**Kick-off: inline soldering cell for a rental fleet**

A rental firm serving electronics assemblers wants an enclosed inline soldering robot cell. It is a floor-standing cabinet in which a robot with an iron and wire feeder solders through-hole joints on boards that arrive by conveyor, on pallets. Units change site several times a year, and strangers run them.

**Volume and cost.** 120 a year, in batches of 10 to 40. Works cost €22,000; tooling for this product €10,000 in all. We are a small machine builder, and our largest machining centre travels 1,100 mm.

**Size.** At most 900 mm wide and 1,600 mm deep over everything that sticks out when shut. At most 2,400 mm high, even when open, because of customers' cable trays. At most 800 kg, for the van's tail lift. It must roll into place.

**Line.** IPC-SMEMA-9851, fixed edge at the front, transport height 900 ±20 mm, work 50 to 400 mm wide. The standard pallet is 300 mm along the line by 400 mm.

**Soldering**
- Joints anywhere in a field of 300 x 350 mm, approached from any side
- Tip repeats within ±0.05 mm and crosses the field at 700 mm/s
- Tip at 380 °C, 0.8 mm wire, less than 5 N on the joint
- The vertical axis carries 3 kg of tooling

**Supplies.** 220 V 50 Hz, 800 W; air at 0.4 to 0.7 MPa; customers' 80 mm exhaust hose.

**Use.** Jobs are taught at the machine, without a separate computer. An operator changes the tip without tools. One stop command ends all powered motion. With the guards shut, nobody can reach the hot tip or the moving head.

## Design

## What rental and the line ask for

The precise part is small: a 300 x 350 mm field with ±0.05 mm at the tip. The cabinet around it gets rolled over door sills. So I separate them: a welded frame takes the knocks, and a plate inside it carries everything that must stay aligned.

The load cases are:
- **Moving house:** 700 kg on four casters, 175 kg each on an even floor. If one hangs over a dip, two opposite ones can carry 350 kg each, which is too much for 250 kg casters. I take 400 kg ones.
- **Emergency braking** from 800 mm/s on X and Y and 400 mm/s on Z.
- **A wrong teach point,** which drives the tip into the board.

## Choosing the layout

| Choice | Taken | Alternative | Why it loses |
|---|---|---|---|
| Robot | Y-X-Z-R gantry | SCARA arm behind the field | The far corner is 522 mm away if the arm stands 150 mm back; 0.05 mm there is 0.0055° of joint error |
| Cross beam | carried at both ends | cantilever | The same beam and load sag 16 times as much (L³/3EI against L³/48EI) |
| Bed | 20 mm steel deck, 94 kg | 150 mm granite, 247 kg | The cell would reach 853 kg |
| Frame | welded tube, deck shimmed level | seats machined on the frame | The frame is 1,521 mm tall and won't go under the spindle of a machine with 1,100 mm travel |
| Access | L-shaped hood, front and roof together | side-hinged front door | A 635 mm door swings into the aisle; the hood projects about 180 mm |
| Y drive | one screw, on the right | a screw and motor each side | It adds a servo, drive and screw to the works cost |

The hood stops at 45°. Its top corner then stands at 2,180 mm; at 90° it would pass 2,400. Two damped 130 N gas springs hold it up.

## Keeping the gantry straight

The deck sits on four pads with 2 mm laminated shims, peeled in 0.05 mm leaves. Four 60 mm square columns carry two steel beams of 60 x 45 mm. With the whole 30 kg bridge (estimated) on one beam, midway between columns 720 mm apart, sag is 300 × 720³ / (48 × 210,000 × 455,600) = 0.024 mm. Aluminium would give three times that. Dowels at both ends of each column keep the beams parallel.

One-sided drive twists the bridge. Braking at 20 m/s² with the head at the far left gives 14 × 20 × 0.535 + 16 × 20 × 0.335 = 257 N m. Over blocks 150 mm apart that is 1.7 kN each, even if one saddle takes it all. Size 20 guides have static ratings above 25 kN a block, so they carry that easily.

The cross beam has a channel for its screw and two hollow rail seats. As an extrusion it weighs about 6.5 kg; milled from solid it would start as a 21 kg block. It is the one piece that gets its own die.

## Drives

X and Y have 20 mm leads, so 800 mm/s needs 2,400 rpm. A 10 mm lead would need 4,800. Belts would be cheaper but stretch under load, which the repeatability can't spare.

| Axis | Motor, transmission | Needed | Available at peak |
|---|---|---|---|
| Y | 400 W, 20 mm screw | 40 kg × 20 m/s² = 800 N, including 10 kg for screw inertia, before the motor's rotor | 1,077 N |
| X | 200 W, 16 mm screw | 14 kg × 24.6 = 344 N, before screw inertia | 543 N |
| Z | 100 W with brake, 12 mm screw | 7 kg × (22.9 + 9.8) = 229 N, with 3 kg payload, before screw inertia | 543 N |
| R | 50 W, 4:1 belt | 1 kg at 60 mm, to 800°/s in 0.05 s: 1.0 N m | 1.8 N m |

The moving masses are estimates. Each ball screw has an angular-contact pair at the motor and a floating bearing at the far end, where the outer ring slides as the screw warms. The pair stands 0.3 mm proud of its block, so the cap clamps it.

## A tip that stays put when the head turns

The tip lies on the R axis, so turning the iron to reach a joint from another side doesn't move the tip. The iron hangs on a slotted arc of 100 mm radius centred on the tip; lean can be set from 16° to 31° without losing the point. The R shaft's 15 mm bore passes the 5 mm iron lead and 8 mm fume hose side by side.

Iron, wire needle and fume nozzle float together by 6 mm on a small ball guide. The spring adds only 0.13 N/mm, so force rises by 0.8 N over the float. With their weight I estimate 3.5 to 4.5 N on the joint.

For a tip change, a thumb screw frees the arm with needle and nozzle. It returns on two dowels, and the tip's sleeve nut, once it has cooled, turns by hand.

The feeder presses the wire between geared, knurled wheels: 14 N at the spring × 73/45 = 23 N. At 0.2 N m on a 9.9 mm radius the motor gives 20 N, as far as the knurls grip.

## Pallets from 50 to 400 mm wide

Two 25H roller chains carry about 5 mm of each edge. One geared stepper turns both through a hexagonal shaft, along which the rear sprocket slides; this saves a second motor. One more stepper and two belts turn both width screws.

Both locating pins stand beside the fixed rail, and a blade on the moving rail lifts the other edge, so the lift works at any width. It raises the pallet 2 mm off the chains. Spare Y travel reaches a tip cleaner in front of the conveyor.

## Materials and processes

At 120 a year, laser, brake, saw, mill and lathe need almost no tooling. Moulded chain guides would consume the tooling budget, so these are routed.

| Pieces | Material | Process | What it asks of the shape |
|---|---|---|---|
| Frame tubes, pads, lugs | S235 | sawn, drilled, welded, powder coated | straight cuts, vent holes |
| Foot plates; bosses; hinge arms | S235; S235; S355 | laser; turned; laser | hinge bores reamed after welding |
| Posts, panels, doors, hood, roof, control box | DC01, mostly 1.5 mm | laser, bent, powder coated | inside radius equal to thickness, except the hood's 4 mm corner |
| Deck | S235, 20 mm | laser, drilled, reamed | masked seats |
| Columns, beams | S235 | sawn, milled | a ridge to push the rail against |
| Saddles, bearing blocks, head, conveyor stands | 6061-T6 | milled, flat pieces laser cut first | open bores with lead-ins |
| Conveyor rails | 6061-T6 | sawn, milled, painted | slots for chain take-up |
| Cross beam | 6063-T6 | extruded, seats milled | constant section |
| R shaft | 42CrMo4 | turned, journal ground | one bearing shoulder |
| Head cover, belt guard, beam lid | 5052-H32 | laser, mostly bent | flat blanks |
| Chain and edge guides, sprocket covers | acetal | routed or milled | flat, cut from one side |
| Lips, lifter blade; locating pins | stainless 304; 303 | laser; turned | plain outlines |
| Feed wheels; gears | stainless 303; brass | turned; hobbed | gear pressed on a hub |
| Window | PC, 5 mm | milled | clamped by a steel frame |

Bought: motors, screws, guides, bearings, chains, cylinders, iron, extractor, controls.

## Cables, stop circuit and teaching

Lines leave the control box at the rear, pass a Y and an X cable chain of 55 mm bend radius, and reach the slide in a loop that gives them the Z stroke. A touchscreen and a pendant with enabling switch serve for teaching. The safety relay drops two contactors, the servos' safe torque off and the air dump valve; this cuts all seven motors and sets the Z brake.

## Building and servicing it

1. Weld and coat the frame; add feet, casters and floor.
2. Build conveyor, lift and table on the deck, slide it in from the side and level it.
3. Add beams, cross beam, head and cable chains.
4. Slide in the wired control box from the rear.
5. Hang posts, doors, roof and hood; side panels go on last.

The hood opens onto the head, the rear doors onto the electrics.

## Check against the brief

- **Works cost, tooling:** not costed. The single Y drive, shared conveyor motor and tool-free processes serve them; one extrusion die is the main tooling. Both sums still need quotes.
- **Machine travel:** met; the longest milled piece is 963 mm.
- **Size:** met. 800 mm wide of 900; 1,420 deep of 1,600, from stop button to isolator knob; 2,180 high with the hood open, 2,218 with the feet raised, of 2,400.
- **Mass:** met, 700 kg of 800.
- **Rolling:** met. Each caster is rated for 400 kg, half of the permitted 800, so two alone can carry the cell over a dip. Sills must still be bridged with plates, because the wheels measure only 75 mm and the feet, screwed right up, clear the floor by about 10 mm.
- **Transport height:** met. The range is 880 to 920 mm; lower down, the casters touch and must come off. The deck pads are 15 mm high, because 18 mm would end the range at 883 mm. At 920 mm the feet still have 18 mm of thread in their bosses. The tip comes down to the level of the chains, 1.6 mm below the top of a bare 1.6 mm board.
- **Work width, SMEMA:** width and fixed front edge met. The rear guide moves to suit 50 to 401 mm, because 400 mm would leave a 400 mm pallet no play. Line signals are to be tested.
- **Field, any side:** reach met; travel is 400 x 500 mm, R turns ±180°. How the wire's feed tube follows those turns is to be tested.
- **Speed:** met; 20 mm × 2,400 rpm is 800 mm/s, against 700.
- **Repeatability, joint force, 380 °C, wire feed:** to be tested.
- **3 kg payload:** the Z drive has the force, as above; guides and R bearings are to be tested with it. At 60 mm from the R axis, 3 kg would need 3.0 N m, more than the 1.8 there is, so R must then take 0.1 s to reach full speed.
- **800 W:** to be tested. Servos, iron and extractor total 1,050 W on their nameplates, though not all at once. The 24 V supply can draw another 240 / 0.9 = 267 W, if it is 90% efficient. That leaves the four servos 800 − 200 − 100 − 267 = 233 W together. The controller must be programmed to hold back acceleration to keep to this, which may cost cycle time.
- **Air:** met; at 0.4 MPa the 32 mm lift cylinder gives 322 N for about 50 N of pallet, board and lift plate.
- **Exhaust:** met, two 80 mm stubs.
- **Teaching, tip change:** met; no computer, no tools.
- **Stop:** to be tested. With their torque cut at once X and Y would coast, so the safety relay must first give the drives time to brake.
- **Guarding:** missed at the board ports. They are 460 x 155 mm, and the tip comes within 182 mm of them. Each port needs a shutter whose safety switch lets only the conveyor run while it is open; how to keep hands off the hot tip meanwhile has still to be worked out. Tunnels won't do: ISO 13857 asks for 850 mm behind an opening 40 to 120 mm high, so each would stick out 850 − 182 = 668 mm, where the brief leaves 50.

Still open:
- X and Y have no brakes, so the bridge must be tied for transport. Locks for bridge and head have to be added to the model.
- At 31° lean the tool, with its float down and without the wire's feed tube, sweeps 89.8 mm, and the Y beam is 91 mm away with X on its buffer. The tube is drawn over 100 mm out and would strike the beam, so it must run closer in, or X must stop sooner: the field needs only 150 of its 200 mm each way.
- Only the controller keeps a lowered tip off the rails. There, or at a wrong teach point, Z can push with 543 N once the float is used up. It brakes in 3.5 mm, so a switch on the 6 mm float could stop it in time; the design needs one.
- The pinch wheel has 0.1 mm of end play, so a few in a hundred may bind and need fitting, unless the wheel is turned 0.1 mm shorter, as it should be.
- Powder lies thin on the panels' raw edges, which must be rounded before coating.

The model below doesn't have the port shutters yet, and must have them before release.

design.py (build123d, millimetres) builds the pieces and their assembly, and ends with product, the parts list, where each made piece names the folder of its shop programs. Part 1 of 6:

FILE: design.py
"""Enclosed inline soldering cell: a Y-X-Z-R gantry with iron and wire feeder over an edge conveyor."""

import math
from collections import defaultdict, namedtuple
from contextlib import contextmanager

from build123d import *


# ---------------------------------------------------------------- sizes: cabinet
WIDTH, DEPTH, HEIGHT, LIGHT_TOP = 800, 1350, 1652, 2079
CLEARANCE, ROOF = 125, 1646
SKIN, RETURN = 1.5, 20  # sheet of the covers, and the depth of their folded edges
POST_W, POST_D, FACET = 80, 125, 18
TUBE_W, TUBE_H, TUBE_WALL, TUBE_R = 60, 80, 6, 6  # frame tubes
UPRIGHT_D, TOP_TUBE_H = 100, 40
OPENING = WIDTH / 2 - POST_W  # half the room between the posts
TUBE_IN = OPENING + SKIN
TUBE_X, SIDE = TUBE_IN + TUBE_W / 2, TUBE_IN + TUBE_W
BAY = DEPTH / 2 - POST_D  # half the room between front and rear uprights
UPRIGHT_Y = BAY + UPRIGHT_D / 2
FACE = DEPTH / 2 - 4  # doors and sills stand this far from the middle
SIDE_RAILS = (CLEARANCE, 618, ROOF - TUBE_H)  # undersides
BOTTOM_TIES, MIDDLE_TIES = (-590, -130, 280, 510), (-590, -130, 280)
TOP_TIES = ((-590, 1580), (120, ROOF - SKIN - TOP_TUBE_H), (590, ROOF - SKIN - TOP_TUBE_H))
FLOOR_T, SILL_BOTTOM = 3, 131
FLOOR = CLEARANCE + TUBE_H + FLOOR_T
SEAM = 2
LOWER_PANEL = (SIDE_RAILS[0] + TUBE_H + SEAM, SIDE_RAILS[1] - SEAM)
UPPER_PANEL = (SIDE_RAILS[1] + TUBE_H + SEAM, SIDE_RAILS[2] - SEAM)
PANEL_SCREWS, PANEL_SCREW_Y = ((230, 593), (750, 1541)), BAY - 18
LUG, LUG_T, CAP_T = 30, 5, 4
PORT_Y, PORT_Z = (-320, 140), (780, 935)
VENT_FIELDS, VENT_Z, VENT_SLOT, VENT_PITCH, VENT_COUNT = (-203, 288), 408, (24, 7), (33, 14), (7, 20)
FOOT_PLATE_T, BOSS_D, BOSS_H = 12, 50, 20
CASTER, CASTER_BOLTS, CASTER_TRAIL, WHEEL_D, WHEEL_W, WHEEL_Z = (334, 490), (68, 80), 22, 75, 48, 39.5
DOOR_W = 635
LOWER_DOOR, REAR_DOOR, HOOD_EDGE = (212, 1075), (1079, 1622), 1079
PIVOT, HINGES, HINGE_T, KNUCKLE_T, HINGE_PIN, HINGE_PLAY, DOOR_SWING = (-305, -662), ((360, 990), (1180, 1520)), 10, 6, 6, 0.5, 110  # hidden hinges
DOOR_STOP_D, DOOR_STOP_R, KNUCKLE_L = 5, 18, 130  # a pin in each knuckle meets the hinge arm when the door is open
LATCH_X, LATCHES, LATCH_PLATE, LATCH_D, CAM_REACH, CAM_T = 274, (287, 929, 1350), (38, 42), 19, 35, 3
KEEPER, KEEPER_T, KEEPER_L, LATCH_WASHER_T = 25, 3, 50, 1.2
CAM_SEAT, CAM_RAMP, CAM_RAMP_ANGLE = RETURN + KEEPER_T + 0.3, 2, 20  # the ramp draws the door in
POST_SCREW_Y, POST_SCREWS, DOOR_SWITCHES = -636, (260, 700, 1130, 1550), (1020, 1160)
DOOR_SWITCH, SWITCH_FLAG, SWITCH_GAP = (22, 50, 14), 45, 3  # a flag on each door faces its switch
HOOD_HINGE, HOOD_HINGE_X, HOOD_SWING, HOOD_R = (84, ROOF + 5), 235, 45, 4
# The gas springs carry the hood from 5 degrees up; it opens with 10 N and is pulled down with 25 N
STRUT_FOOT, STRUT_HEAD, STRUT_X, STRUT_EYE = (-575, 1350), (-240, ROOF - SKIN - 18), TUBE_IN - LUG, 16
STOP_PIN, STOP_T = (34, 1600), 4  # keeps the hood from pulling the gas springs to their ends
GUSSET, HOOD_BUFFER_X = (120, 20), 260  # stiffen the hood's corner, and carry it when shut
WINDOW, WINDOW_SIZE, WINDOW_R, PANE_T, PANE_LAP = (-126, 1368), (222, 246), 10, 5, 24
SCREEN, SCREEN_SIZE, SCREEN_CUT, DISPLAY = (127, 1323), (226, 163), (215, 152), (154, 86)
HANDLE_Z, HANDLE, HANDLE_R, STANDOFF, STANDOFF_X = 1138, (610, 16, 25), 1.5, (28, 20, 28), 204
BUTTON_X, BUTTON_PLATE, BUTTON_PLATE_W, BUTTON_PLATE_T, SWITCH_D = -356, (1297, 1632), 50, 2, 22
STOP_Z, SELECTOR_Z, BUTTONS_Z, USB_Z, USB_PITCH, USB = 1593, 1526, (1480, 1439, 1398, 1357), 1323, 22, (13, 8)
LIGHT, LIGHT_D, LENSES, LENS_H = (370, -612), 56, 1960, 36
STUBS, STUB_D, STUB_WALL, STUB_H, FAN_PITCH = ((-120, 346), (120, 346)), 80, 2, 45, 71.5
LEAD_HOLE_D, LEAD_HOLE_Z = 24, 280  # cables leave the uprights here
OUTLET_D, OUTLET_Y, LAMP_OUTLET = 12, UPRIGHT_Y - 10, 1545  # for the leads of door switches and lamp
ISOLATOR_Z, MAINS_HOLE = 1200, (580, 325)  # the isolator stands on the right rear post

# ---------------------------------------------------------------- sizes: deck, conveyor and gantry
PAD, SHIM_T, PADS_X, PADS_Y = (30, 50, 15), 2, 343, (-385, 188)
DECK_T, DECK_W, DECK_Y, DECK_HOLE, DECK_HOLE_D = 20, 730, (-515, 320), (120, 30), 50
DECK = SIDE_RAILS[1] + TUBE_H + PAD[2] + SHIM_T + DECK_T
TRANSPORT, FRONT_EDGE, WIDTHS = 882, 388 - DEPTH / 2, (50, 401)  # the levelling feet set it from 880 to 920; the widest work, 400, has a play of 1
RAIL_L, RAIL_T, RAIL_Z, SET_BACK = 770, 20, (-49.5, 0.5), 4  # the rails stand back from the edges that guide the work
FRONT_RAIL, REAR_RAIL = FRONT_EDGE - SET_BACK, FRONT_EDGE + WIDTHS[1] + SET_BACK
EDGE_T, FLARE, LIP_L, LIP_T, LIP_OVER = 12, (20, 3.5), 340, 3, 3  # IPC-SMEMA-9851: a lead-in of 3 at least, and 5 of the work's edge on the chain
LINKS, LINK, SPROCKET_R, SPROCKET_TEETH, CHAIN_H, HEX = 242, 6.35, 18, 18, 6, 10
CHAIN_Y, CHAIN_INSIDE, TOOTH_W = (0.5, 9.5), 3.18, 2.8  # roller chain 25H: over its pins, between its inner plates, and its sprockets' teeth
SPROCKET_X, TAKE_UP, BELT_TAKE_UP = (LINKS - SPROCKET_TEETH) * LINK / 4, 4, 2  # each idler and belt motor slides so far each way in its slots
SPROCKET_Z, GUIDE_T = TRANSPORT - SPROCKET_R - CHAIN_H / 2, 10
GUIDE_END, SPROCKET_COVER, SPROCKET_COVER_T = SPROCKET_X - SPROCKET_R - CHAIN_H, (73, 40), 6
STAND_X, STAND_W, STAND_T, REAR_STAND, SHAFT_STAND = 245, 100, 20, 228, 150
WIDTH_Z, WIDTH_OFFSET, SHAFT_D, CARRIER_L, WIDTH_MOTOR_Z = 790, 25, 20, 45, 862
CROSS_IDLER_Z, CROSS_TAKE_UP = WIDTH_Z + 42, 10
LIFT_Y, LIFT_STROKE, LIFT_BODY, LIFT_PLATE, LIFT_PINS = -70, 60, 100, (270, (-275, 112), 10), [(x, FRONT_EDGE + 25) for x in (-120, 120)]
LIFT_TABLE, BLADE_L, BLADE_T, BLADE_STROKE, BLADE_PINS = 22, 240, 3, 3, (-105, 105)
PALLET, PALLET_T, PALLET_RISE, STOP_STROKE = (300, 400), 10, 2, 15
STOPPER = (PALLET[0] / 2 + 6, FRONT_EDGE + 25)
TABLE_TOP, TABLE_W, TABLE_Y, CLEANER, CLEANER_SIZE = 880, 530, (-505, -325), (-110, -362), (138, 65, 36)
BLAST_X, BLAST_Z = CLEANER[0] + 37, TABLE_TOP + 22  # where the tip is blown clean
BEAM_X, BEAM_W, BEAM_H, BEAM_TOP, BEAM_Y = 335, 60, 45, 1070, (-490, 473)
COLUMN, COLUMNS_Y, COLUMN_FOOT = 60, (-460, 260), (70, 104, 15)
COLUMN_H = BEAM_TOP - BEAM_H - DECK - COLUMN_FOOT[2]

# ---------------------------------------------------------------- sizes: axes
TRAVEL_X, TRAVEL_Y, TRAVEL_Z = 400, 500, 100
# A limit sensor trips 1 past each end of the travel. From there the drive brakes from full speed, in 16 (Y), 13 (X) and 3.5 (Z), before the buffers are reached.
LIMIT, RUN_OUT = 1, {"Y": 18, "X": 14, "Z": 5}
Guide = namedtuple("Guide", "name w h pitch m seat block_w block_l top skirt holes block_m")
GUIDE_Y = Guide("HGR20 HGH20CA", 20, 17.5, 60, 5, 9, 44, 77.5, 30, 4.6, (32, 36), 5)
GUIDE_X = Guide("HGR15 HGH15CA", 15, 15, 60, 4, 9.7, 34, 61.4, 28, 4.3, (26, 26), 4)
GUIDE_Z = Guide("MGNR12 MGN12H", 12, 8, 25, 3, 3.5, 27, 45.4, 13, 3, (20, 20), 3)
Servo = namedtuple("Servo", "side pilot circle m shaft reach length")
SERVO_Y, SERVO_X = Servo(60, 50, 70, 5, 14, 30, 99), Servo(60, 50, 70, 5, 14, 30, 78)
SERVO_Z, SERVO_R = Servo(40, 30, 46, 4, 8, 25, 108), Servo(40, 30, 46, 4, 8, 25, 68)
# The fixed end of a ball screw: journal, bearing pair, shoulder, locknut, coupling and cap.
Head = namedtuple("Head", "journal outer pair shoulder nut_d nut_end tail tail_end coupling coupling_z clamps access length cap cap_t cap_m")
HEAD_12 = Head(12, 28, 16, 22, 19, 28, 10, 44, 34, (31, 63), (38, 55), 24, 76, 40, 5, 4)
HEAD_8 = Head(8, 22, 14, 17, 14, 22, 6, 31, 26, (24, 46), (28, 40), 20, 58, 32, 4, 3)
Nut = namedtuple("Nut", "screw lead d length flange flats t circle m angles")
NUT_Y, NUT_X = Nut(20, 20, 36, 55, 58, 44, 10, 47, 6, (-45, 0, 45)), Nut(16, 20, 28, 45, 48, 40, 10, 38, 5, (-45, 0, 45))  # DIN 69051-5 form B
NUT_Z, NUT_WIDTH = Nut(12, 10, 24, 36, 40, 30, 8, 32, 4, (-30, 30)), Nut(14, 3, 22, 32, 40, 26, 6, 32, 4, (-30, 30))
BEARINGS = {"626": (6, 19, 6), "6000": (10, 26, 8), "7004": (20, 42, 12), "6903": (17, 30, 7)}
SEATS = {"6000": 25.98, "6903": 29.98, "7004": 41.99}  # N7, or M7 where a cap holds the outer ring
JOURNAL, SEAT, NIP = 0.008, 0.01, 0.05  # k5 over size; M7 under size, or H7 over it; how far the R axis's outer ring stands proud for its plate to clamp it
PAIR_NIP = 0.3  # a screw's bearing pair stands so far proud, so that its cap preloads the narrowest pair too; cap screws M4 at 1 N m, M3 at 0.5 N m
# height: of the screw over its mounting face; span: from the motor block to the end block.
Drive = namedtuple("Drive", "axis servo head nut end_bearing width height top span end_t end_top feet")
DRIVE_Y = Drive("Y", SERVO_Y, HEAD_12, NUT_Y, "6000", 60, 72, 30, 800, 20, 20, (22, (14, 50)))
DRIVE_X = Drive("X", SERVO_X, HEAD_12, NUT_X, "6000", 60, 34, 30, 506, 20, 20, (22, (14, 50)))
DRIVE_Z = Drive("Z", SERVO_Z, HEAD_8, NUT_Z, "626", 44, 28, 22, 229, 14, 14, (16, (16, 36)))
BRIDGE_Y, Y_MOTOR_BLOCK, Y_BLOCKS, SHOE_T, TOWER = 304, -347, 75, 15, 70
SEAT_Y = BRIDGE_Y - TOWER / 2  # the face of the cross beam that carries the X rails
X_BEAM_L, X_BEAM_D, X_BEAM_H, X_BEAM_Z, X_FOOT, X_CHANNEL, X_END_T = 714, 48, 148, 1254, (22, 10), (40, 68), 8
X_RAILS, X_BLOCKS, X_MOTOR_BLOCK, X_NUT_BLOCK = 52, 40, 200, (-65, -30)
CARRIAGE, CARRIAGE_T, WING, LID_H, LID_Y = (140, 144), 10, (14, 7), 112, -40
HEAD_X = -TRAVEL_X / 2
Z_BASE_W, Z_BASE_T, Z_BASE_Z, Z_MOTOR_BLOCK = 110, 12, (1145, 1444), 1388
HEAD_Y = SEAT_Y - GUIDE_X.top - CARRIAGE_T - WING[1] - Z_BASE_T  # the front of the Z base
Z_RAILS, Z_BLOCKS, SLIDE_W, SLIDE_D, SLIDE_Z, APRON_T = 37, (1293, 1340), 104, 57, (1270, 1363), 12
COVER_D, COVER_Z, COVER_FACET = 186, (1195, 1565), 14
R_OFFSET, R_HOUSING_W, R_HOUSING_Z, R_PLATE_T, R_CENTRES = DRIVE_Z.height + 70, 56, (1200, 1265), 6, 54.6
R_TEETH, R_PITCH, R_BELT_Z, R_BORE, R_LIP = (20, 80), 2, (1280, 1289), 15, 5
GUARD_Z, LOOP_Y, LOOP_TOP, LOOP_R = 1308, -28, 1545, 34  # the lines to the slide rise in a loop that gives them Z's stroke
HUB_Z, HUB_H, TIP_DROP = 1172, 22, 190
TIP = (HEAD_X, HEAD_Y - R_OFFSET, HUB_Z - TIP_DROP)
ARC_R, ARC_W, ARC_Y, ARC_T, ARC_SLOT, ARC_PIN, LEAN = 100, 22, 32, 6, (6, 41), 6, 28  # at any turn of R the arc stays clear of the Y beams, with X at its buffers
GUIDE_FLOAT = Guide("size 9", 9, 6.5, 20, 3, 3, 20, 39.9, 10, 2, (15, 16), 3)
FLOAT_W, FLOAT_T, FLOAT_RAIL, FLOAT_BLOCK, FLOAT_STOP, IRON_FLOAT = 46, 8, (83, 138), 107.5, (76, 82), 6  # places on the iron are distances from its tip
FLOAT_TAPER = ARC_R + 8  # above its pins the float base's outer side is cut back, to clear the Y beams at the greatest lean
HOLDER_W, HOLDER_FRONT, HOLDER_Y, HOLDER_T = 30, -15, ARC_Y - FLOAT_T - GUIDE_FLOAT.top, 5
IRON_D, IRON_S, LUGS_S = 14, (62, 160), ((66, 87), (128, 140))
NEEDLE_LEAN, NOZZLE_LEAN, TOOL_CLAMP_S, TOOL_CLAMP, TOOL_D, ARM_T, ARM_PIN = 50, 12, 80, (24, 12), 6, 5, 5
FEED, FEED_MODULE, FEED_TEETH, WIRE_D, FEEDER_T, WIRE_Y = (-95, 1375), 0.8, 25, 0.8, 5, 19
PINCH_PIVOT, PINCH_T, PINCH_X, PINCH_SWING = (-12, -45), 8, (-32, -18), 1.5
ARM_SHOULDER = PINCH_T + 0.5  # leaves end play for a pinch arm of plate as rolled
SPOOL, SPINDLE_D, SPINDLE_L, JAM_Z = (-120, 1502), 18, 48, 1445  # the spool passes under the left gas spring, with Y at its buffers
CAMERA, CAMERA_Z, CAMERA_Y, CAMERA_BRACKET = (44, 64), (1195, 1338), -R_OFFSET - 12, (10, 140, 100)
SENSOR, SENSING, BUFFER, FLAG_L, FLAG_T, TRAY_T, MAST_T, X_LEDGE = (18, 30, 10), 6, (16, 28, 12), 30, 4, 2, 3, 3
CHAIN_W, CHAIN_T, CHAIN_R, TRAY_Z, TRAY_Y = 52, 26, 55, 1350, (-480, 400)
Y_CHAIN_X, Y_CHAIN = 328, (75, 40, SEAT_Y + 60)  # fixed end, centre of the bend, moving end; the bend stays clear of both brackets over the whole stroke
X_CHAIN_Y, X_CHAIN = SEAT_Y + X_BEAM_D / 2 + 2, (60, HEAD_X - 100, HEAD_X - 60)

# ---------------------------------------------------------------- sizes: electrics
BOX_W, BOX_Y, BOX_TOP, BOX_PLATE_T = 540, (340, 610), 951, 3
BACKPLATE, BACKPLATE_Z, BACKPLATE_T = (490, 680), 580, 4
PANEL_Y = BOX_Y[0] + 12 + BACKPLATE_T  # the backplate's face
LID_HOLE, WALL_HOLE, INLET_HOLE, AIR_HOLE = (225, 490), (500, 290), (200, 575), (294, 580)
GROMMET_D, INLET_D, AIR_D = 64, 40, 16
DRIVES_X, STEPPERS_X, DRIVES_Z, CONTROLLER, FILTER, DIN_Z = (-215, -155, -95, -35), (35, 90, 145), 805, (-135, 610), (205, 610), 410
BOARD, BOARD_AT, BOARD_HOLES, BOARD_T, BOARD_R, BOARD_STAND = (145, 90), (70, 610), (135, 80), 2, 3, 7
BOARD_SUPPLY_X, BOARD_CHANNELS_X, BOARD_TERMINAL_Y = -53.5, range(-35, 56, 15), BOARD[1] / 2 - 7
EXTRACTOR, EXTRACTOR_SIZE, HEATER, HEATER_SIZE = (-88, 505), (350, 190, 400), (140, 505), (76, 190, 215)
SILL_Z, MAINS_X, SMEMA_X, LAN_X, AIR_X = 166, 200, (60, 105), 150, 294
REGULATOR, DUMP_VALVE, VALVES, VALVE_PITCH = (230, 60), (230, -10), (119, -40), 22
PENDANT, PENDANT_SOCKET, PENDANT_HOLE = (-150, 760), (-40, 800), (-40, -440)  # on the front table's apron, and the way down for its leads

# ---------------------------------------------------------------- sizes: threads and fits
PITCH = {3: 0.5, 4: 0.7, 5: 0.8, 6: 1, 8: 1.25, 10: 1.5, 12: 1.75, 16: 2}
PASS = {3: 3.4, 4: 4.5, 5: 5.5, 6: 6.6, 8: 9, 10: 11, 12: 13.5}
SINK = {3: 6.5, 4: 8, 5: 10, 6: 11, 8: 15, 10: 18}
CAP_HEAD = {3: (5.5, 2.5), 4: (7, 3), 5: (8.5, 4), 6: (10, 5), 8: (13, 6), 10: (16, 8), 12: (18, 10)}  # across, key
BUTTON_HEAD = {3: (5.7, 2), 4: (7.6, 2.5), 5: (9.5, 3), 6: (10.5, 4)}
WASHERS = {3: (3.2, 7, 0.5), 4: (4.3, 9, 0.8), 5: (5.3, 10, 1), 6: (6.4, 12, 1.6)}
CLINCHES, STANDOFF_D = {4: (5.4, 7.9), 5: (6.4, 8.7)}, 7.1  # shank and body; M5
LEAD_IN, SLIP, PRESS, GLUE_GAP = 0.5, 0.04, 0.03, 0.03
DOWEL_FIT = 0.02  # a dowel's hole is reamed so much under size where it is pressed, and over size where it locates

UP, DOWN, LEFT, RIGHT, FRONT, BACK = (0, 0, 1), (0, 0, -1), (-1, 0, 0), (1, 0, 0), (0, -1, 0), (0, 1, 0)
CUT = Mode.SUBTRACT


# ================================================================ features
def ends(size):
    """A span is (from, to), or one length centred on the origin."""
    return sorted(size) if isinstance(size, tuple) else (-size / 2, size / 2)


def around(middle, size):
    return middle - size / 2, middle + size / 2


def grid(a, b, middle=(0, 0)):
    """The four corners of a rectangular hole pattern."""
    return [(middle[0] + i * a / 2, middle[1] + j * b / 2) for i in (-1, 1) for j in (-1, 1)]


def polar(r, angle, middle=(0, 0)):
    return middle[0] + r * math.cos(math.radians(angle)), middle[1] + r * math.sin(math.radians(angle))


def sketch_plane(along, level):
    """Sketches across x are drawn in (y, z), across y in (x, z), across z in (x, y)."""
    return {"x": Plane.YZ.offset(level), "y": Plane.XZ.offset(-level), "z": Plane.XY.offset(level)}[along]


def pull(sketch, span, along, mode):
    lo, hi = ends(span)
    extrude(sketch.sketch, amount=hi - lo, dir={"x": RIGHT, "y": BACK, "z": UP}[along], mode=mode)


def blends(corners):
    """Start, middle and end of the arc at each corner (a, b, radius) of a closed outline; a sharp corner is one point."""
    points, out = [Vector(c[0], c[1]) for c in corners], []
    for k, (p, corner) in enumerate(zip(points, corners)):
        if len(corner) < 3 or not corner[2]:
            out.append([p])
            continue
        u, v = (points[k - 1] - p).normalized(), (points[(k + 1) % len(points)] - p).normalized()
        half, r = math.acos(u.dot(v)) / 2, corner[2]
        out.append([p + u * (r / math.tan(half)), p + (u + v).normalized() * (r / math.sin(half) - r), p + v * (r / math.tan(half))])
    return out


def prism(corners, span, along="z", mode=Mode.ADD):
    """Extrudes an outline of corners (a, b) or (a, b, radius)."""
    arcs = blends(corners)
    with BuildSketch(sketch_plane(along, ends(span)[0])) as sketch:
        with BuildLine():
            for before, arc in zip(arcs[-1:] + arcs, arcs):
                if (before[-1] - arc[0]).length > 1e-6:
                    Line(before[-1], arc[0])
                if len(arc) > 1:
                    ThreePointArc(*arc)
        make_face()
    pull(sketch, span, along, mode)


def slab(x, y, z, r=0, along="z", mode=Mode.ADD):
    """Extrudes a rectangle, its corners rounded by r."""
    spans = {"x": x, "y": y, "z": z}
    span = spans.pop(along)
    (a0, a1), (b0, b1) = map(ends, spans.values())
    with BuildSketch(sketch_plane(along, ends(span)[0])) as sketch:
        with Locations(((a0 + a1) / 2, (b0 + b1) / 2)):
            RectangleRounded(a1 - a0, b1 - b0, r) if r else Rectangle(a1 - a0, b1 - b0)
    pull(sketch, span, along, mode)


def rod(d, span, *at, along="z", mode=Mode.ADD):
    """Extrudes a circle at each place."""
    with BuildSketch(sketch_plane(along, ends(span)[0])) as sketch:
        with Locations(*(at or [(0, 0)])):
            Circle(d / 2)
    pull(sketch, span, along, mode)


def hexagon(flats, span, along="z", mode=Mode.ADD):
    with BuildSketch(sketch_plane(along, ends(span)[0])) as sketch:
        RegularPolygon(flats / 2, 6, major_radius=False)
    pull(sketch, span, along, mode)


def slot(w, run, span, *at, along="z", angle=0):
    """Cuts a slot at each place, in which a pin of diameter w moves by run."""
    with BuildSketch(sketch_plane(along, ends(span)[0])) as sketch:
        with Locations(*at):
            SlotCenterToCenter(run, w, rotation=angle)
    pull(sketch, span, along, CUT)


def grille(d, span, middle, along="z"):
    """Slots too narrow for a finger, within a fan's circle."""
    with BuildSketch(sketch_plane(along, ends(span)[0])) as sketch:
        for offset in range(-32, 33, 8):
            with Locations((middle[0], middle[1] + offset)):
                SlotOverall(round(math.sqrt(d * d - 4 * offset * offset)) - 8, 5)
    pull(sketch, span, along, CUT)


def turned(profile, mode=Mode.ADD):
    """Revolves a profile of (diameter, z) about z."""
    with BuildSketch(Plane.XZ) as sketch:
        Polygon(*[(d / 2, z) for d, z in profile], align=None)
    revolve(sketch.sketch, Axis.Z, mode=mode)


def bore(d, mouth, way, depth, lead=LEAD_IN):
    """A seat with a lead-in chamfer, sunk from its mouth along way."""
    plane = Plane(origin=mouth, z_dir=way)
    add([Solid.make_cylinder(d / 2, depth, plane), Solid.make_cone(d / 2 + lead, d / 2, lead, plane)], mode=CUT)


def folded(line, span, along, t=SKIN, radii=None):
    """Sheet bent along a line of corners, with its thickness on the left. Inside radii are t unless given."""
    points = [Vector(*p) for p in line]
    ways = [(b - a).normalized() for a, b in zip(points, points[1:])]
    near, far = [], []
    for k, p in enumerate(points):
        a, b = ways[max(k - 1, 0)], ways[min(k, len(ways) - 1)]
        q = p + Vector(-a.Y - b.Y, a.X + b.X) * (t / (1 + a.dot(b)))
        r, turn = (radii or {}).get(k, t), a.cross(b).Z
        near.append((p.X, p.Y, r + t if turn > 1e-6 else r if turn < -1e-6 else 0))
        far.append((q.X, q.Y, r if turn > 1e-6 else r + t if turn < -1e-6 else 0))
    prism(near + far[::-1], span, along)


def channel(size, depth):
    """The outside of a folded U, open toward +b."""
    lo, hi = ends(size)
    return [(lo, depth), (lo, 0), (hi, 0), (hi, depth)]


def flipped(line):
    """The same fold with a and b exchanged."""
    return [(b, a) for a, b in reversed(line)]


def tube(w, h, length):
    slab(w, h, (0, length), TUBE_R)
    slab(w - 2 * TUBE_WALL, h - 2 * TUBE_WALL, (0, length), mode=CUT)


def angle_bar(leg, t, length):
    prism([(0, 0), (leg, 0), (leg, t), (t, t), (t, leg), (0, leg)], length)


def band(a, b, ra, rb, span, along, mode=Mode.ADD):
    """The area inside a belt that runs round circles of radii ra and rb about a and b."""
    way = math.degrees(math.atan2(b[1] - a[1], b[0] - a[0]))
    wrap = math.degrees(math.acos((ra - rb) / math.dist(a, b)))
    with BuildSketch(sketch_plane(along, ends(span)[0])) as sketch:
        with BuildLine():
            first = ThreePointArc(*(polar(ra, way + turn, a) for turn in (wrap, 180, -wrap)))
            second = ThreePointArc(*(polar(rb, way + turn, b) for turn in (-wrap, 0, wrap)))
            Line(first @ 1, second @ 0)
            Line(second @ 1, first @ 0)
        make_face()
    pull(sketch, span, along, mode)


# ================================================================ the plan's bookkeeping
# Each copy is put once, in the order of assembly. A screw that is put gives its holes to the pieces that it joins.
# All screws of the axes, the head and the conveyor go in with medium thread locker.
PIECES, PLACES, BODIES, JOINS = {}, defaultdict(list), defaultdict(list), []
HOLES, THREADS = defaultdict(dict), defaultdict(list)
STEPS, CARRIED_BY = [[]], ["frame"]


def made(material, finish):
    def listed(make):
        folder = make.__name__[5:]
        PIECES[folder.replace("_", " ").capitalize()] = {"folder": folder, "material": material, "finish": finish}
        return make
    return listed


def bought(piece, name, finish=None, grams=None, material=None, **more):
    facts = {"bought": name, "finish": finish, "grams": grams, "material": material, **more}
    PIECES[piece] = {key: value for key, value in facts.items() if value}


def thread(piece, d, start, end, pitch=None, male=False):
    THREADS[piece].append({"male": male, "d": d, "pitch": pitch or PITCH[d], "from": list(start), "to": list(end)})


def at(point, z=UP, x=None):
    return Location(Plane(origin=point, z_dir=z, x_dir=x or (BACK if abs(Vector(z).X) > 0.9 else RIGHT)))


def where(frame, *point):
    return (frame * Pos(*point)).position


def toward(frame, way):
    return where(frame, *way) - frame.position


def place_of(copy):
    piece, _, number = copy.rpartition("-")
    return PLACES[piece][int(number) - 1]


def copy_of(piece, place, body=None):
    PLACES[piece].append(place)
    BODIES[body or CARRIED_BY[-1]].append(f"{piece}-{len(PLACES[piece])}")
    return f"{piece}-{len(PLACES[piece])}"


def step(copies, way, travel=60, **how):
    """way: where the copies come from, or a list of straight moves from their place outward."""
    moves = {"path": [[round(v, 6) for v in move] for move in way]} if isinstance(way, list) else {"from": [round(v, 6) for v in way], "travel": travel} if way else {}
    STEPS[-1].append({"put": copies, **moves, **how})


def join(copy, kind, *others):
    JOINS.extend([copy, other, kind] for other in others)


def put(piece, place, way=UP, travel=60, body=None, **joins):
    """Puts one copy; weld=, press=, glue= ... name the copies that it is joined to."""
    copy = copy_of(piece, place, body)
    step([copy], way, travel)
    for kind, others in joins.items():
        join(copy, kind, *([others] if isinstance(others, str) else others))
    return copy


def put_unit(parts, way=UP, travel=60):
    """Puts the parts (piece, place, body) of one bought unit."""
    copies = [copy_of(*part) for part in parts]
    step(copies, way, travel)
    return copies


def put_loop(piece, place, how="wound"):
    # An endless belt is slipped over its pulleys before the last of them is fixed
    copy = copy_of(piece, place)
    step([copy], None, in_place=how)
    return copy


@contextmanager
def on(body):
    CARRIED_BY.append(body)
    yield
    CARRIED_BY.pop()


@contextmanager
def group(name, way=UP, travel=60):
    STEPS.append([])
    yield
    steps = STEPS.pop()
    STEPS[-1].append({"group": name, "steps": steps})
    step(["@" + name], way, travel)


def want_hole(copy, kind, place, d, length):
    local = place_of(copy).inverse() * place
    start, way = local.position, toward(local, DOWN)
    HOLES[copy.rpartition("-")[0]][tuple(round(v, 2) for v in (*start, *way))] = (kind, start, way, d, length)


def screws(size, points, way, *through, into=None, frame=Pos(), kind="Screw", more=5):
    """Screws whose heads bear at the points and face way, both in frame. They come from their length and more away."""
    d, length = map(int, size[1:].split("x"))
    standard = {"Screw": "ISO4762", "Button screw": "ISO7380", "Set screw": "ISO4026"}[kind]
    bought(f"{kind} {size}", f"{standard} {size}")
    places = [frame * at(point, way) for point in points]
    for place in places:
        for copy in through:
            want_hole(copy, "pass", place, d, length)
        if into:
            want_hole(into, "tap", place, d, length)
    copies = [copy_of(f"{kind} {size}", place) for place in places]
    step(copies, toward(frame, way), length + more)
    return copies


def buttons(*words, **more):
    return screws(*words, kind="Button screw", **more)


def set_screw(size, tip, way, into, frame=Pos()):
    """A set screw whose point bears on a shaft at tip."""
    return screws(size, [Vector(tip) + Vector(way) * int(size.split("x")[1])], way, into=into, frame=frame, kind="Set screw")


def washers(d, points, way, frame=Pos()):
    bought(f"Washer M{d}", f"ISO7089 M{d}")
    step([copy_of(f"Washer M{d}", frame * at(point, way)) for point in points], toward(frame, way), 10)


def washed(size, points, way, *through, into, frame=Pos()):
    """Screws on washers, which bear at the points."""
    d = int(size[1])
    washers(d, points, way, frame)
    return screws(size, [Vector(point) + Vector(way) * WASHERS[d][2] for point in points], way, *through, into=into, frame=frame)


def dowels(size, points, way, into, frame=Pos(), path=None):
    """Dowels pressed half their length into a face that looks along way. Returns what gives the mating piece its holes."""
    d, length = map(int, size.split("x"))
    bought(f"Dowel {size}", f"ISO2338 {size}")
    for point in points:
        want_hole(into, "ream", frame * at(point, way), d - DOWEL_FIT, length / 2)
        put(f"Dowel {size}", frame * at(point, way) * Pos(0, 0, -length / 2), path or toward(frame, way), length, press=into)
    return lambda mate: [want_hole(mate, "ream", frame * at(point, -Vector(way)), d + DOWEL_FIT, length / 2 + 1) for point in points]


def clinch(piece, points, way, into, frame=Pos()):
    """Self-clinching nuts or standoffs, for sheet that is too thin to tap."""
    d = CLINCHES[int(piece[-1])][0] if piece.startswith("Clinch") else STANDOFF_D
    bought(piece, piece.upper().replace("X", "x"))
    places = [frame * at(point, way) for point in points]
    copies = [copy_of(piece, place) for place in places]
    for copy, place in zip(copies, places):
        want_hole(into, "plain", place * Pos(0, 0, 4), d, 8)
        join(copy, "press", into)
    step(copies, toward(frame, way) * (1 if piece.startswith("Clinch") else -1), 20)
    return copies


def screw_holes(part, piece, pointed=False):
    """Drills, counterbores, taps and reams the piece for the screws and dowels that the plan puts into it. pointed: dowel holes end in a twist drill's point."""
    tools, solid, is_made = [], part.part, "folder" in PIECES[piece]

    def drill(d, start, way, a, b):
        tools.append(Solid.make_cylinder(d / 2, b - a, Plane(origin=start + way * a, z_dir=way)))

    for kind, start, way, d, length in HOLES[piece].values():
        hits = sorted({round((p - start).dot(way), 3) for p, _ in solid.find_intersection_points(Axis(start, way))})
        walls = [(a, b) for a, b in zip(hits[::2], hits[1::2]) if b > 0.01 and a < length]
        if not walls:
            continue
        enter, leave = walls[0]
        if kind == "plain":
            drill(d, start, way, 0, length)
        elif kind == "ream":
            drill(d, start, way, 0, leave if leave < length + d / 2 else length)
            if pointed:
                tools.append(Solid.make_cone(d / 2 - 0.1, 0, 0.3 * (d - 0.2), Plane(origin=start + way * length, z_dir=way)))
        elif kind == "pass":
            drill(PASS[d], start, way, 0, walls[-1][1])
            if enter < -0.01:
                drill(SINK[d], start, way, enter, 0)
        else:
            full = math.ceil(length + 1.5 * PITCH[d]) if is_made else length + 1
            pilot = full + math.ceil(2.5 * PITCH[d]) * is_made
            if leave < pilot + (0.3 * d + 0.8 if is_made else 0.5):
                drill(d, start, way, enter - 0.3 * d, leave + 0.3 * d)
                full = leave
            else:
                drill(d, start, way, enter, full)
                if is_made:
                    drill(round(d - PITCH[d], 1), start, way, full, pilot)
            thread(piece, d, start + way * enter, start + way * full)
    if tools:
        add(tools, mode=CUT)


WHITE, GREY, BLACK = "#f1f1ef paint", "#525254 paint", "black plastic"
ALU, STEEL, ZINC = "aluminium", "steel", "zinc steel"
S235, DC01, AL6061, AL5052, STAINLESS = "mild steel S235", "steel DC01", "aluminium 6061-T6", "aluminium 5052-H32", "stainless steel 304"


# ================================================================ frame
def upright(part, piece):
    tube(TUBE_W, UPRIGHT_D, ROOF - CLEARANCE)
    rod(LEAD_HOLE_D, (0, UPRIGHT_D), (0, LEAD_HOLE_Z - CLEARANCE), along="y", mode=CUT)
    screw_holes(part, piece)


@made(S235, WHITE)
def make_button_upright():
    with BuildPart() as p:
        upright(p, "Button upright")
        rod(25, (-UPRIGHT_D, 0), *[(BUTTON_X + TUBE_X, z - CLEARANCE) for z in (STOP_Z, SELECTOR_Z, *BUTTONS_Z, USB_Z)], along="y", mode=CUT)
    return p.part


@made(S235, WHITE)
def make_hinge_upright():
    with BuildPart() as p:
        upright(p, "Hinge upright")
        rod(25, (-UPRIGHT_D, 0), (BUTTON_X + TUBE_X, ISOLATOR_Z - CLEARANCE), along="y", mode=CUT)
        rod(LEAD_HOLE_D, (0, TUBE_W), (UPRIGHT_Y - MAINS_HOLE[0], MAINS_HOLE[1] - CLEARANCE), along="x", mode=CUT)
    return p.part


@made(S235, WHITE)
def make_latch_upright():
    with BuildPart() as p:
        upright(p, "Latch upright")
        rod(OUTLET_D, (-TUBE_W, 0), *[(UPRIGHT_Y - OUTLET_Y, z - CLEARANCE) for z in (*DOOR_SWITCHES, LAMP_OUTLET)], along="x", mode=CUT)
    return p.part


def frame_rail(part, piece, h, length):
    """A tube of the frame, with a vent for welding and coating."""
    tube(TUBE_W, h, length)
    rod(6, (-h, 0), (0, length / 2), along="y", mode=CUT)
    screw_holes(part, piece)


@made(S235, WHITE)
def make_side_rail():
    with BuildPart() as p:
        frame_rail(p, "Side rail", TUBE_H, 2 * BAY)
    return p.part


@made(S235, WHITE)
def make_tray_rail():
    with BuildPart() as p:
        frame_rail(p, "Tray rail", TUBE_H, 2 * BAY)
    return p.part


@made(S235, WHITE)
def make_cross_rail():
    with BuildPart() as p:
        frame_rail(p, "Cross rail", TUBE_H, 2 * TUBE_IN)
    return p.part


@made(S235, WHITE)
def make_front_rail():
    with BuildPart() as p:
        frame_rail(p, "Front rail", TOP_TUBE_H, 2 * TUBE_IN)
    return p.part


@made(S235, WHITE)
def make_hinge_rail():
    with BuildPart() as p:
        frame_rail(p, "Hinge rail", TOP_TUBE_H, 2 * TUBE_IN)
    return p.part


@made(S235, WHITE)
def make_rear_rail():
    with BuildPart() as p:
        frame_rail(p, "Rear rail", TOP_TUBE_H, 2 * TUBE_IN)
    return p.part


@made(S235, "#b9babc paint")
def make_foot_plate():
    with BuildPart() as p:
        prism([(28, -48, 14), (28, 180, 6), (-112, 180, 20), (-112, -48, 6)], FOOT_PLATE_T)
        rod(18, FOOT_PLATE_T, mode=CUT)
        screw_holes(p, "Foot plate")
    return p.part


@made(S235, "#b9babc paint")
def make_foot_boss():
    with BuildPart() as p:
        turned([(16, 0), (BOSS_D - 2, 0), (BOSS_D, 1), (BOSS_D, BOSS_H - 1), (BOSS_D - 2, BOSS_H), (16, BOSS_H)])
    thread("Foot boss", 16, (0, 0, BOSS_H), (0, 0, 0))
    return p.part


@made(S235, WHITE)
def make_deck_pad():
    with BuildPart() as p:
        slab(PAD[0], PAD[1], (0, PAD[2]))
        screw_holes(p, "Deck pad")
    return p.part


bought("Deck shim", "laminated shim 30 x 50 x 2, peeled in leaves of 0.05 to level the deck", "stainless steel", material="stainless steel 304")


def make_deck_shim():
    return bought_block("Deck shim", *PAD[:2], (0, SHIM_T), 0)


@made(S235, WHITE)
def make_lug():
    with BuildPart() as p:
        angle_bar(LUG, LUG_T, LUG)
        screw_holes(p, "Lug")
    return p.part


@made(S235, WHITE)
def make_strut_lug():
    with BuildPart() as p:
        angle_bar(LUG, LUG_T, LUG)
        screw_holes(p, "Strut lug")
    return p.part


@made("structural steel S355", WHITE)
def make_hinge_arm():
    """A goose neck, about its pin: the door's folded edge and stop pin swing inside it."""
    root = -TUBE_IN - PIVOT[0]
    with BuildPart() as p:
        prism([(-6.5, -6.5, 6.5), (34, -6.5, 10), (34, 58, 10), (root, 58), (root, 38), (22, 38, 6), (22, 0, 2), (11, 0, 5), (4, 6.5, 4), (-6.5, 6.5, 6.5)], (-HINGE_T, 0))
        rod(HINGE_PIN - DOWEL_FIT, (-HINGE_T, 0), mode=CUT)
    return p.part


DOOR_STOP = polar(DOOR_STOP_R, DOOR_SWING + math.degrees(math.asin(DOOR_STOP_D / 2 / DOOR_STOP_R)))


@made(S235, WHITE)
def make_hinge_knuckle():
    """A rib that spreads the stop's load over the door's skin. Its tail carries the stop pin."""
    skin = -FACE + SKIN - PIVOT[1]
    with BuildPart() as p:
        prism([(-7, skin), (KNUCKLE_L, skin), (KNUCKLE_L, skin + 5, 2), (8, 9, 10), (-4, 21.5, 4), (-13.5, 21.5, 4), (-13.5, 14, 2), (-7, 8.5, 2)], (0, KNUCKLE_T))
        rod(HINGE_PIN + 0.2, (0, KNUCKLE_T), mode=CUT)
        screw_holes(p, "Hinge knuckle")
    return p.part


@made(DC01, WHITE)
def make_floor():
    """The floor, whose folded ends are the front and rear sills."""
    drop = SILL_BOTTOM - FLOOR
    with BuildPart() as p:
        folded([(FACE, drop), (FACE, 0), (-FACE, 0), (-FACE, drop)], DOOR_W, "x", FLOOR_T)
        rod(INLET_D, (-FLOOR_T, 0), INLET_HOLE, mode=CUT)
        rod(AIR_D, (-FLOOR_T, 0), AIR_HOLE, mode=CUT)
        rod(SWITCH_D + 0.4, (FACE - FLOOR_T, FACE), *[(x, SILL_Z - FLOOR) for x in (MAINS_X, LAN_X, AIR_X, *SMEMA_X)], along="y", mode=CUT)
        screw_holes(p, "Floor")
    return p.part


bought("Levelling foot", "levelling foot M16 x 150, pad 65", ZINC, 420)
bought("Nut M16", "ISO4032 M16")
bought("Caster fork", "low heavy-duty swivel caster 75 x 48, 111 high, 400 kg", ZINC, 900)
bought("Caster wheel", "low heavy-duty swivel caster 75 x 48, 111 high, 400 kg", BLACK, 220, "PA6")


def make_levelling_foot():
    with BuildPart() as p:
        turned([(0, 0), (63, 0), (65, 2), (65, 7), (56, 11), (24, 14), (16, 20), (16, 149), (14, 150), (0, 150)])
        hexagon(24, (52, 66))
    thread("Levelling foot", 16, (0, 0, 66), (0, 0, 150), male=True)
    return p.part


def make_caster_fork():
    axle = WHEEL_Z - CLEARANCE + FOOT_PLATE_T
    with BuildPart() as p:
        slab(90, 100, (-5, 0), 8)
        rod(56, (-18, -5))
        prism([(-28, -18), (30, -18), (CASTER_TRAIL + 15, axle - 14, 11), (CASTER_TRAIL - 10, axle - 14, 11), (-28, -40, 20)], WHEEL_W + 9, "x")
        slab(WHEEL_W + 2, 120, (-120, -22), mode=CUT)
        rod(12, WHEEL_W + 15, (CASTER_TRAIL, axle), along="x")
        screw_holes(p, "Caster fork")
    return p.part


def make_caster_wheel():
    w = WHEEL_W / 2
    with BuildPart() as p:
        turned([(12.2, -w), (30, -w), (34, 3 - w), (54, 3 - w), (58, -w), (WHEEL_D - 5, -w), (WHEEL_D, 3 - w),
                (WHEEL_D, w - 3), (WHEEL_D - 5, w), (58, w), (54, w - 3), (34, w - 3), (30, w), (12.2, w)])
    return p.part


# ================================================================ posts and panels
def post_line(hand):
    """The outside of a corner post about its upright; hand is 1 where the door opening lies toward +x."""
    inner, outer, front, back = TUBE_X - OPENING, TUBE_X - WIDTH / 2, UPRIGHT_Y - DEPTH / 2, UPRIGHT_D / 2
    line = [(outer + FACET - 1, back - 1), (outer, back - FACET), (outer, front + FACET), (outer + FACET, front), (inner, front), (inner, front + 47)]
    return [(hand * x, y) for x, y in line[::hand]]


def post(part, piece, hand):
    folded(post_line(hand), (0, HEIGHT - CAP_T - CLEARANCE), "z")
    screw_holes(part, piece)


def switch_holes(x, z, span):
    rod(SWITCH_D + 0.4, span, *[(x, level - z) for level in (STOP_Z, SELECTOR_Z, *BUTTONS_Z)], along="y", mode=CUT)
    for side in (-1, 1):
        slab(around(x + side * USB_PITCH / 2, USB[0]), span, around(USB_Z - z, USB[1]), 1, "y", CUT)


@made(DC01, GREY)
def make_button_post():
    with BuildPart() as p:
        post(p, "Button post", 1)
        switch_holes(BUTTON_X + TUBE_X, CLEARANCE, (-POST_D, -UPRIGHT_D / 2))
    return p.part


@made(DC01, GREY)
def make_hinge_post():
    with BuildPart() as p:
        post(p, "Hinge post", 1)
        rod(SWITCH_D + 0.4, (-POST_D, -UPRIGHT_D / 2), (BUTTON_X + TUBE_X, ISOLATOR_Z - CLEARANCE), along="y", mode=CUT)
    return p.part


@made(DC01, GREY)
def make_latch_post():
    with BuildPart() as p:
        post(p, "Latch post", -1)
    return p.part


def cap_plate():
    line = post_line(1)
    prism([(x, y, 2 * SKIN) for x, y in (*line[:-1], (line[-1][0], line[0][1]))], CAP_T)


@made(S235, GREY)
def make_post_cap():
    with BuildPart() as p:
        cap_plate()
    return p.part


@made(S235, GREY)
def make_light_cap():
    with BuildPart() as p:
        cap_plate()
        rod(14, CAP_T, (TUBE_X - LIGHT[0], LIGHT[1] + UPRIGHT_Y), mode=CUT)
        screw_holes(p, "Light cap")
    return p.part

@made(AL5052, "#b4b5b6 paint")
def make_button_plate():
    with BuildPart() as p:
        slab(BUTTON_PLATE_W, (-BUTTON_PLATE_T, 0), (0, BUTTON_PLATE[1] - BUTTON_PLATE[0]), 1, "y")
        switch_holes(0, BUTTON_PLATE[0], (-BUTTON_PLATE_T, 0))
    return p.part


def side_panel(part, piece, heights, hand):
    """hand is 1 on the left of the cabinet, where the folded edges point toward +x."""
    line = flipped(channel((0, heights[1] - heights[0]), RETURN))
    folded([(hand * x, z) for x, z in line[::hand]], 2 * (BAY - SEAM), "y")
    screw_holes(part, piece)


def upper_panel(part, piece, hand):
    side_panel(part, piece, UPPER_PANEL, hand)
    slab(4 * SKIN, PORT_Y, tuple(z - UPPER_PANEL[0] for z in PORT_Z), 6, "x", CUT)


@made(DC01, WHITE)
def make_left_panel():
    with BuildPart() as p:
        upper_panel(p, "Left panel", 1)
    return p.part


@made(DC01, WHITE)
def make_right_panel():
    with BuildPart() as p:
        upper_panel(p, "Right panel", -1)
    return p.part


@made(DC01, WHITE)
def make_vent_panel():
    with BuildPart() as p:
        side_panel(p, "Vent panel", LOWER_PANEL, 1)
        with BuildSketch(Plane.YZ):
            with Locations(*[(y, VENT_Z - LOWER_PANEL[0]) for y in VENT_FIELDS]), GridLocations(*VENT_PITCH, *VENT_COUNT):
                SlotOverall(*VENT_SLOT)
        extrude(amount=SKIN, mode=CUT)
    return p.part


@made(DC01, WHITE)
def make_lower_panel():
    with BuildPart() as p:
        side_panel(p, "Lower panel", LOWER_PANEL, 1)
    return p.part


# ================================================================ doors, hood and roof
def door(heights, latches):
    h, bend = heights[1] - heights[0], 2 * SKIN
    folded(channel(DOOR_W, RETURN), (bend, h - bend), "z")
    folded(flipped(channel((0, h), RETURN)), DOOR_W - 2 * bend, "x")
    rod(LATCH_D + 0.4, (0, SKIN), *[(LATCH_X, z - heights[0]) for z in latches], along="y", mode=CUT)


@made(DC01, WHITE)
def make_lower_door():
    with BuildPart() as p:
        door(LOWER_DOOR, LATCHES[:2])
    return p.part


@made(DC01, WHITE)
def make_rear_door():
    with BuildPart() as p:
        door(REAR_DOOR, LATCHES[2:])
    return p.part


@made(DC01, WHITE)
def make_hood():
    """Front and roof in one sheet, about the front's lower edge."""
    h, deep, bend = ROOF - HOOD_EDGE, FACE + HOOD_HINGE[0] - SEAM, 2 * SKIN
    with BuildPart() as p:
        folded([(deep, h), (0, h), (0, 0), (RETURN, 0)], DOOR_W - 2 * bend, "x", radii={1: HOOD_R})
        folded(channel(DOOR_W, RETURN), (bend, h - HOOD_R - 2 * SKIN), "z")
        folded([(x, h - z) for x, z in channel(DOOR_W, RETURN)[::-1]], (RETURN + SEAM, deep), "y")
        slab(around(WINDOW[0], WINDOW_SIZE[0]), (0, SKIN), around(WINDOW[1] - HOOD_EDGE, WINDOW_SIZE[1]), WINDOW_R, "y", CUT)
        slab(around(SCREEN[0], SCREEN_CUT[0]), (0, SKIN), around(SCREEN[1] - HOOD_EDGE, SCREEN_CUT[1]), 2, "y", CUT)
        screw_holes(p, "Hood")
    return p.part


@made("PC", "clear")
def make_window():
    with BuildPart() as p:
        slab(*(s + 2 * PANE_LAP for s in WINDOW_SIZE), (0, PANE_T), WINDOW_R)
        screw_holes(p, "Window")
    return p.part


@made(DC01, WHITE)
def make_window_frame():
    with BuildPart() as p:
        slab(*(s + 2 * PANE_LAP for s in WINDOW_SIZE), (0, SKIN), WINDOW_R)
        slab(*WINDOW_SIZE, (0, SKIN), WINDOW_R, mode=CUT)
        screw_holes(p, "Window frame")
    return p.part


@made(AL6061, "#cfd0d2 paint")
def make_handle():
    with BuildPart() as p:
        slab(HANDLE[0], (-HANDLE[1], 0), HANDLE[2], HANDLE_R, "x")
        screw_holes(p, "Handle")
    return p.part


@made(AL6061, "#6e6f72 paint")
def make_handle_standoff():
    with BuildPart() as p:
        slab(STANDOFF[0], (-STANDOFF[1], 0), STANDOFF[2])
        screw_holes(p, "Handle standoff")
    return p.part


@made(S235, ZINC)
def make_keeper():
    with BuildPart() as p:
        angle_bar(KEEPER, KEEPER_T, KEEPER_L)
        screw_holes(p, "Keeper")
    return p.part


@made(S235, ZINC)
def make_screen_clamp():
    with BuildPart() as p:
        angle_bar(KEEPER, KEEPER_T, KEEPER_L)
        screw_holes(p, "Screen clamp")
    return p.part


@made(S235, WHITE)
def make_switch_flag():
    with BuildPart() as p:
        angle_bar(SWITCH_FLAG, KEEPER_T, DOOR_SWITCH[1])
    return p.part


CAM_W = 20


@made(S235, ZINC)
def make_latch_cam():
    """Its leading edge is ramped on the keeper's side."""
    w, run = CAM_W / 2, CAM_RAMP / math.tan(math.radians(CAM_RAMP_ANGLE))
    with BuildPart() as p:
        prism([(-w, -w, w), (CAM_REACH, -w, 8), (CAM_REACH, w, 8), (-w, w, w)], (0, CAM_T))
        prism([(-w, 0), (run - w, 0), (-w, CAM_RAMP)], (-w, CAM_REACH), "x", CUT)
        slab(8.2, 8.2, (0, CAM_T), mode=CUT)
    return p.part


@made(DC01, WHITE)
def make_roof():
    with BuildPart() as p:
        folded([(FACE, -RETURN), (FACE, 0), (HOOD_HINGE[0] + SEAM, 0)], DOOR_W, "x")
        for stub in STUBS:
            grille(STUB_D - 2 * STUB_WALL, (-SKIN, 0), stub)
        screw_holes(p, "Roof")
    return p.part


@made(S235, WHITE)
def make_exhaust_stub():
    with BuildPart() as p:
        turned([(STUB_D - 2 * STUB_WALL, 0), (STUB_D, 0), (STUB_D, STUB_H), (STUB_D - 2 * STUB_WALL, STUB_H)])
    return p.part


for part, finish, grams in (("Latch body", "#bdbec0 paint", 70), ("Latch rotor", "chrome", 25)):
    bought(part, "quarter-turn cam latch with detent, 38 x 42", finish, grams, "zinc")
bought("Dowel 6x16", "ISO2338 6x16")
bought("Latch nut", "panel nut M19 x 1", ZINC, 6)
bought("Latch washer", "large washer ISO 7093 M5", ZINC, 1.4)
bought("Hinge leaf", "butt hinge 100 x 76", "stainless steel", 110)
bought("Hinge flap", "butt hinge 100 x 76", "stainless steel", 100)
for part, finish, grams in (("Strut tube", "black paint", 220), ("Strut rod", "chrome", 130)):
    bought(part, "gas spring 130 N, 18/8, damped both ways, with eyes", finish, grams)
bought("Strut pin", "shoulder screw ISO 7379 6 x 16, M5", STEEL, 8)
bought("Nut M5", "ISO4032 M5")
bought("Hood buffer", "rubber buffer 20 x 25 with M6 stud", "black rubber", 14, "rubber")
bought("Window gasket", "self-adhesive foam tape 6 x 1.5, squeezed to 1", "black rubber", 2, "foam")
bought("Buffer strip", "self-adhesive buffer strip 235 x 14 x 3", "#ececec plastic", 11, "rubber")
bought("Door switch", "inductive safety switch 24 V, two channels", "yellow plastic", 45)
bought("Work lamp", "LED bar lamp 24 V 6 W, 400 long", "white plastic", 220)
bought("Fan", "fan 24 V 2 W, 80 x 80 x 25", BLACK, 85)
for part, finish, grams in (("Touchscreen", BLACK, 600), ("Touchscreen glass", "#666a82 plastic", 90), ("Touchscreen display", "#dde1f4 plastic", 110)):
    bought(part, "7 inch touch panel 24 V 5 W", finish, grams)


def make_latch_body():
    with BuildPart() as p:
        slab(*LATCH_PLATE, (-5, 0), 4)
        chamfer(p.faces().sort_by(Axis.Z)[0].edges(), 1)
        rod(LATCH_D, (0, CAM_SEAT - 0.2))
        turned([(0, -5), (26.4, -5), (26.4, -2), (12.1, -2), (12.1, 30), (0, 30)], CUT)
    thread("Latch body", LATCH_D, (0, 0, 0), (0, 0, RETURN), 1, True)
    return p.part


def make_latch_rotor():
    with BuildPart() as p:
        turned([(0, -5), (26, -5), (26, -2.1), (12, -2.1), (12, CAM_SEAT), (0, CAM_SEAT)])
        slab(4, 25, (-10, -5), 1.5)
        slab(8, 8, (RETURN, CAM_SEAT + CAM_T - 0.2))
        screw_holes(p, "Latch rotor")
    return p.part


def panel_nut(piece, d):
    with BuildPart() as p:
        hexagon(d + 5, (0, 4))
        rod(d, (0, 4), mode=CUT)
    thread(piece, d, (0, 0, 0), (0, 0, 4), 1)
    return p.part


def make_latch_nut():
    return panel_nut("Latch nut", LATCH_D)


def make_latch_washer():
    return sleeve(5.3, 15, LATCH_WASHER_T)


def make_hinge_leaf():
    with BuildPart() as p:
        slab(100, (5.3, 38), (-5, -2))
        for x in ((-50, -20), (20, 50)):
            rod(9.8, x, along="x")
            slab(x, (2, 6), (-4.4, -2))
        rod(5, 100, along="x")
        screw_holes(p, "Hinge leaf")
    return p.part


def make_hinge_flap():
    with BuildPart() as p:
        slab(100, (-38, -5.3), (-5, -2))
        rod(9.8, 39.8, along="x")
        slab(39.8, (-6, -2), (-4.4, -2))
        rod(5.1, 40, along="x", mode=CUT)
        screw_holes(p, "Hinge flap")
    return p.part


def swung(point, angle):
    """Where a point (y, z) of the hood lies once the hood is open by angle."""
    y, z = point[0] - HOOD_HINGE[0], point[1] - HOOD_HINGE[1]
    return polar(math.hypot(y, z), math.degrees(math.atan2(z, y)) - angle, HOOD_HINGE)


@made(S235, WHITE)
def make_hood_stop():
    """A hook about the hood's hinge: it reaches under the hinge rail, and its toe meets a pin when the hood is open."""
    toe = Vector(*swung(STOP_PIN, -HOOD_SWING)) - Vector(*HOOD_HINGE)
    out, back, top = toe.normalized(), toe.normalized().rotate(Axis.Z, 90), ROOF - SKIN - HOOD_HINGE[1]
    corners = [(*tuple(toe + out * u + back * v)[:2], r) for u, v, r in ((-8, 3, 2), (8, 3, 3), (8, 18, 6), (-10, 22, 6))]
    with BuildPart() as p:
        prism([(-4, top), (-110, top), (-110, top - 8, 3), (-30, top - 22, 10), (-18, -57, 12), *corners, (2, -50, 5)], STOP_T, "x")
    return p.part


@made(S235, WHITE)
def make_hood_gusset():
    """About the inside corner of the hood."""
    leg, w = GUSSET
    with BuildPart() as p:
        prism([(0, -HOOD_R), (0, -leg), (w / 2, -leg, 3), (w, -w, 20), (leg, -w / 2, 3), (leg, 0), (HOOD_R, 0)], STOP_T, "x")
    return p.part


def make_hood_buffer():
    h = ROOF - SKIN - TOP_TIES[0][1] - TOP_TUBE_H
    with BuildPart() as p:
        turned([(0, -8), (6, -8), (6, 0), (20, 0), (20, h - 1), (18, h), (0, h)])
    thread("Hood buffer", 6, (0, 0, 0), (0, 0, -8), male=True)
    return p.part


def make_window_gasket():
    with BuildPart() as p:
        slab(*(s + 14 for s in WINDOW_SIZE), (0, STUD_HEAD), WINDOW_R + 7)
        slab(*(s + 2 for s in WINDOW_SIZE), (0, STUD_HEAD), WINDOW_R + 1, mode=CUT)
    return p.part


STRUT_SHUT = math.dist(STRUT_FOOT, STRUT_HEAD)
STRUT_STROKE = math.dist(STRUT_FOOT, swung(STRUT_HEAD, HOOD_SWING)) - STRUT_SHUT + 2


def strut_eye(z):
    rod(14, STRUT_EYE - 0.2, (0, z), along="x")
    rod(6.1, STRUT_EYE, (0, z), along="x", mode=CUT)


def make_strut_tube():
    end = 52 + STRUT_STROKE
    with BuildPart() as p:
        turned([(0, 5), (9, 5), (9, 27), (18, 30), (18, end + 12), (8.1, end + 12), (8.1, end), (15.1, end), (15.1, 38), (0, 38)])
        strut_eye(0)
    return p.part


def make_strut_rod():
    with BuildPart() as p:
        turned([(0, 44), (15, 44), (15, 52), (8, 52), (8, STRUT_SHUT - 5), (0, STRUT_SHUT - 5)])
        strut_eye(STRUT_SHUT)
    return p.part


def shoulder_screw(piece, d, length, m, reach, head=4):
    with BuildPart() as p:
        turned([(0, -reach), (m, -reach), (m, 0), (d, 0), (d, length), (d + 4, length), (d + 4, length + head), (0, length + head)])
        hexagon(3, (length + 1.5, length + head), mode=CUT)
    thread(piece, m, (0, 0, 0), (0, 0, -reach), male=True)
    return p.part


def make_strut_pin():
    return shoulder_screw("Strut pin", 6, STRUT_EYE, 5, 9.5, 4.5)


def bought_block(piece, x, y, z, r=2):
    """A bought unit that is a plain case with its fixing holes."""
    with BuildPart() as p:
        slab(x, y, z, r)
        screw_holes(p, piece)
    return p.part


def make_buffer_strip():
    return bought_block("Buffer strip", 235, 14, (-3, 0))


def make_door_switch():
    return bought_block("Door switch", *DOOR_SWITCH[:2], (0, DOOR_SWITCH[2]))


def make_work_lamp():
    return bought_block("Work lamp", 400, 30, (0, 16))


def make_fan():
    with BuildPart() as p:
        slab(80, 80, (0, 25), 4)
        rod(76, (0, 25), mode=CUT)
        rod(32, (2, 24))
        slab(78, 4, (21, 24))
        with Locations((0, 0, 11)), PolarLocations(25, 7):
            Box(22, 18, 1.2, rotation=(40, 0, 0))
        screw_holes(p, "Fan")
    return p.part
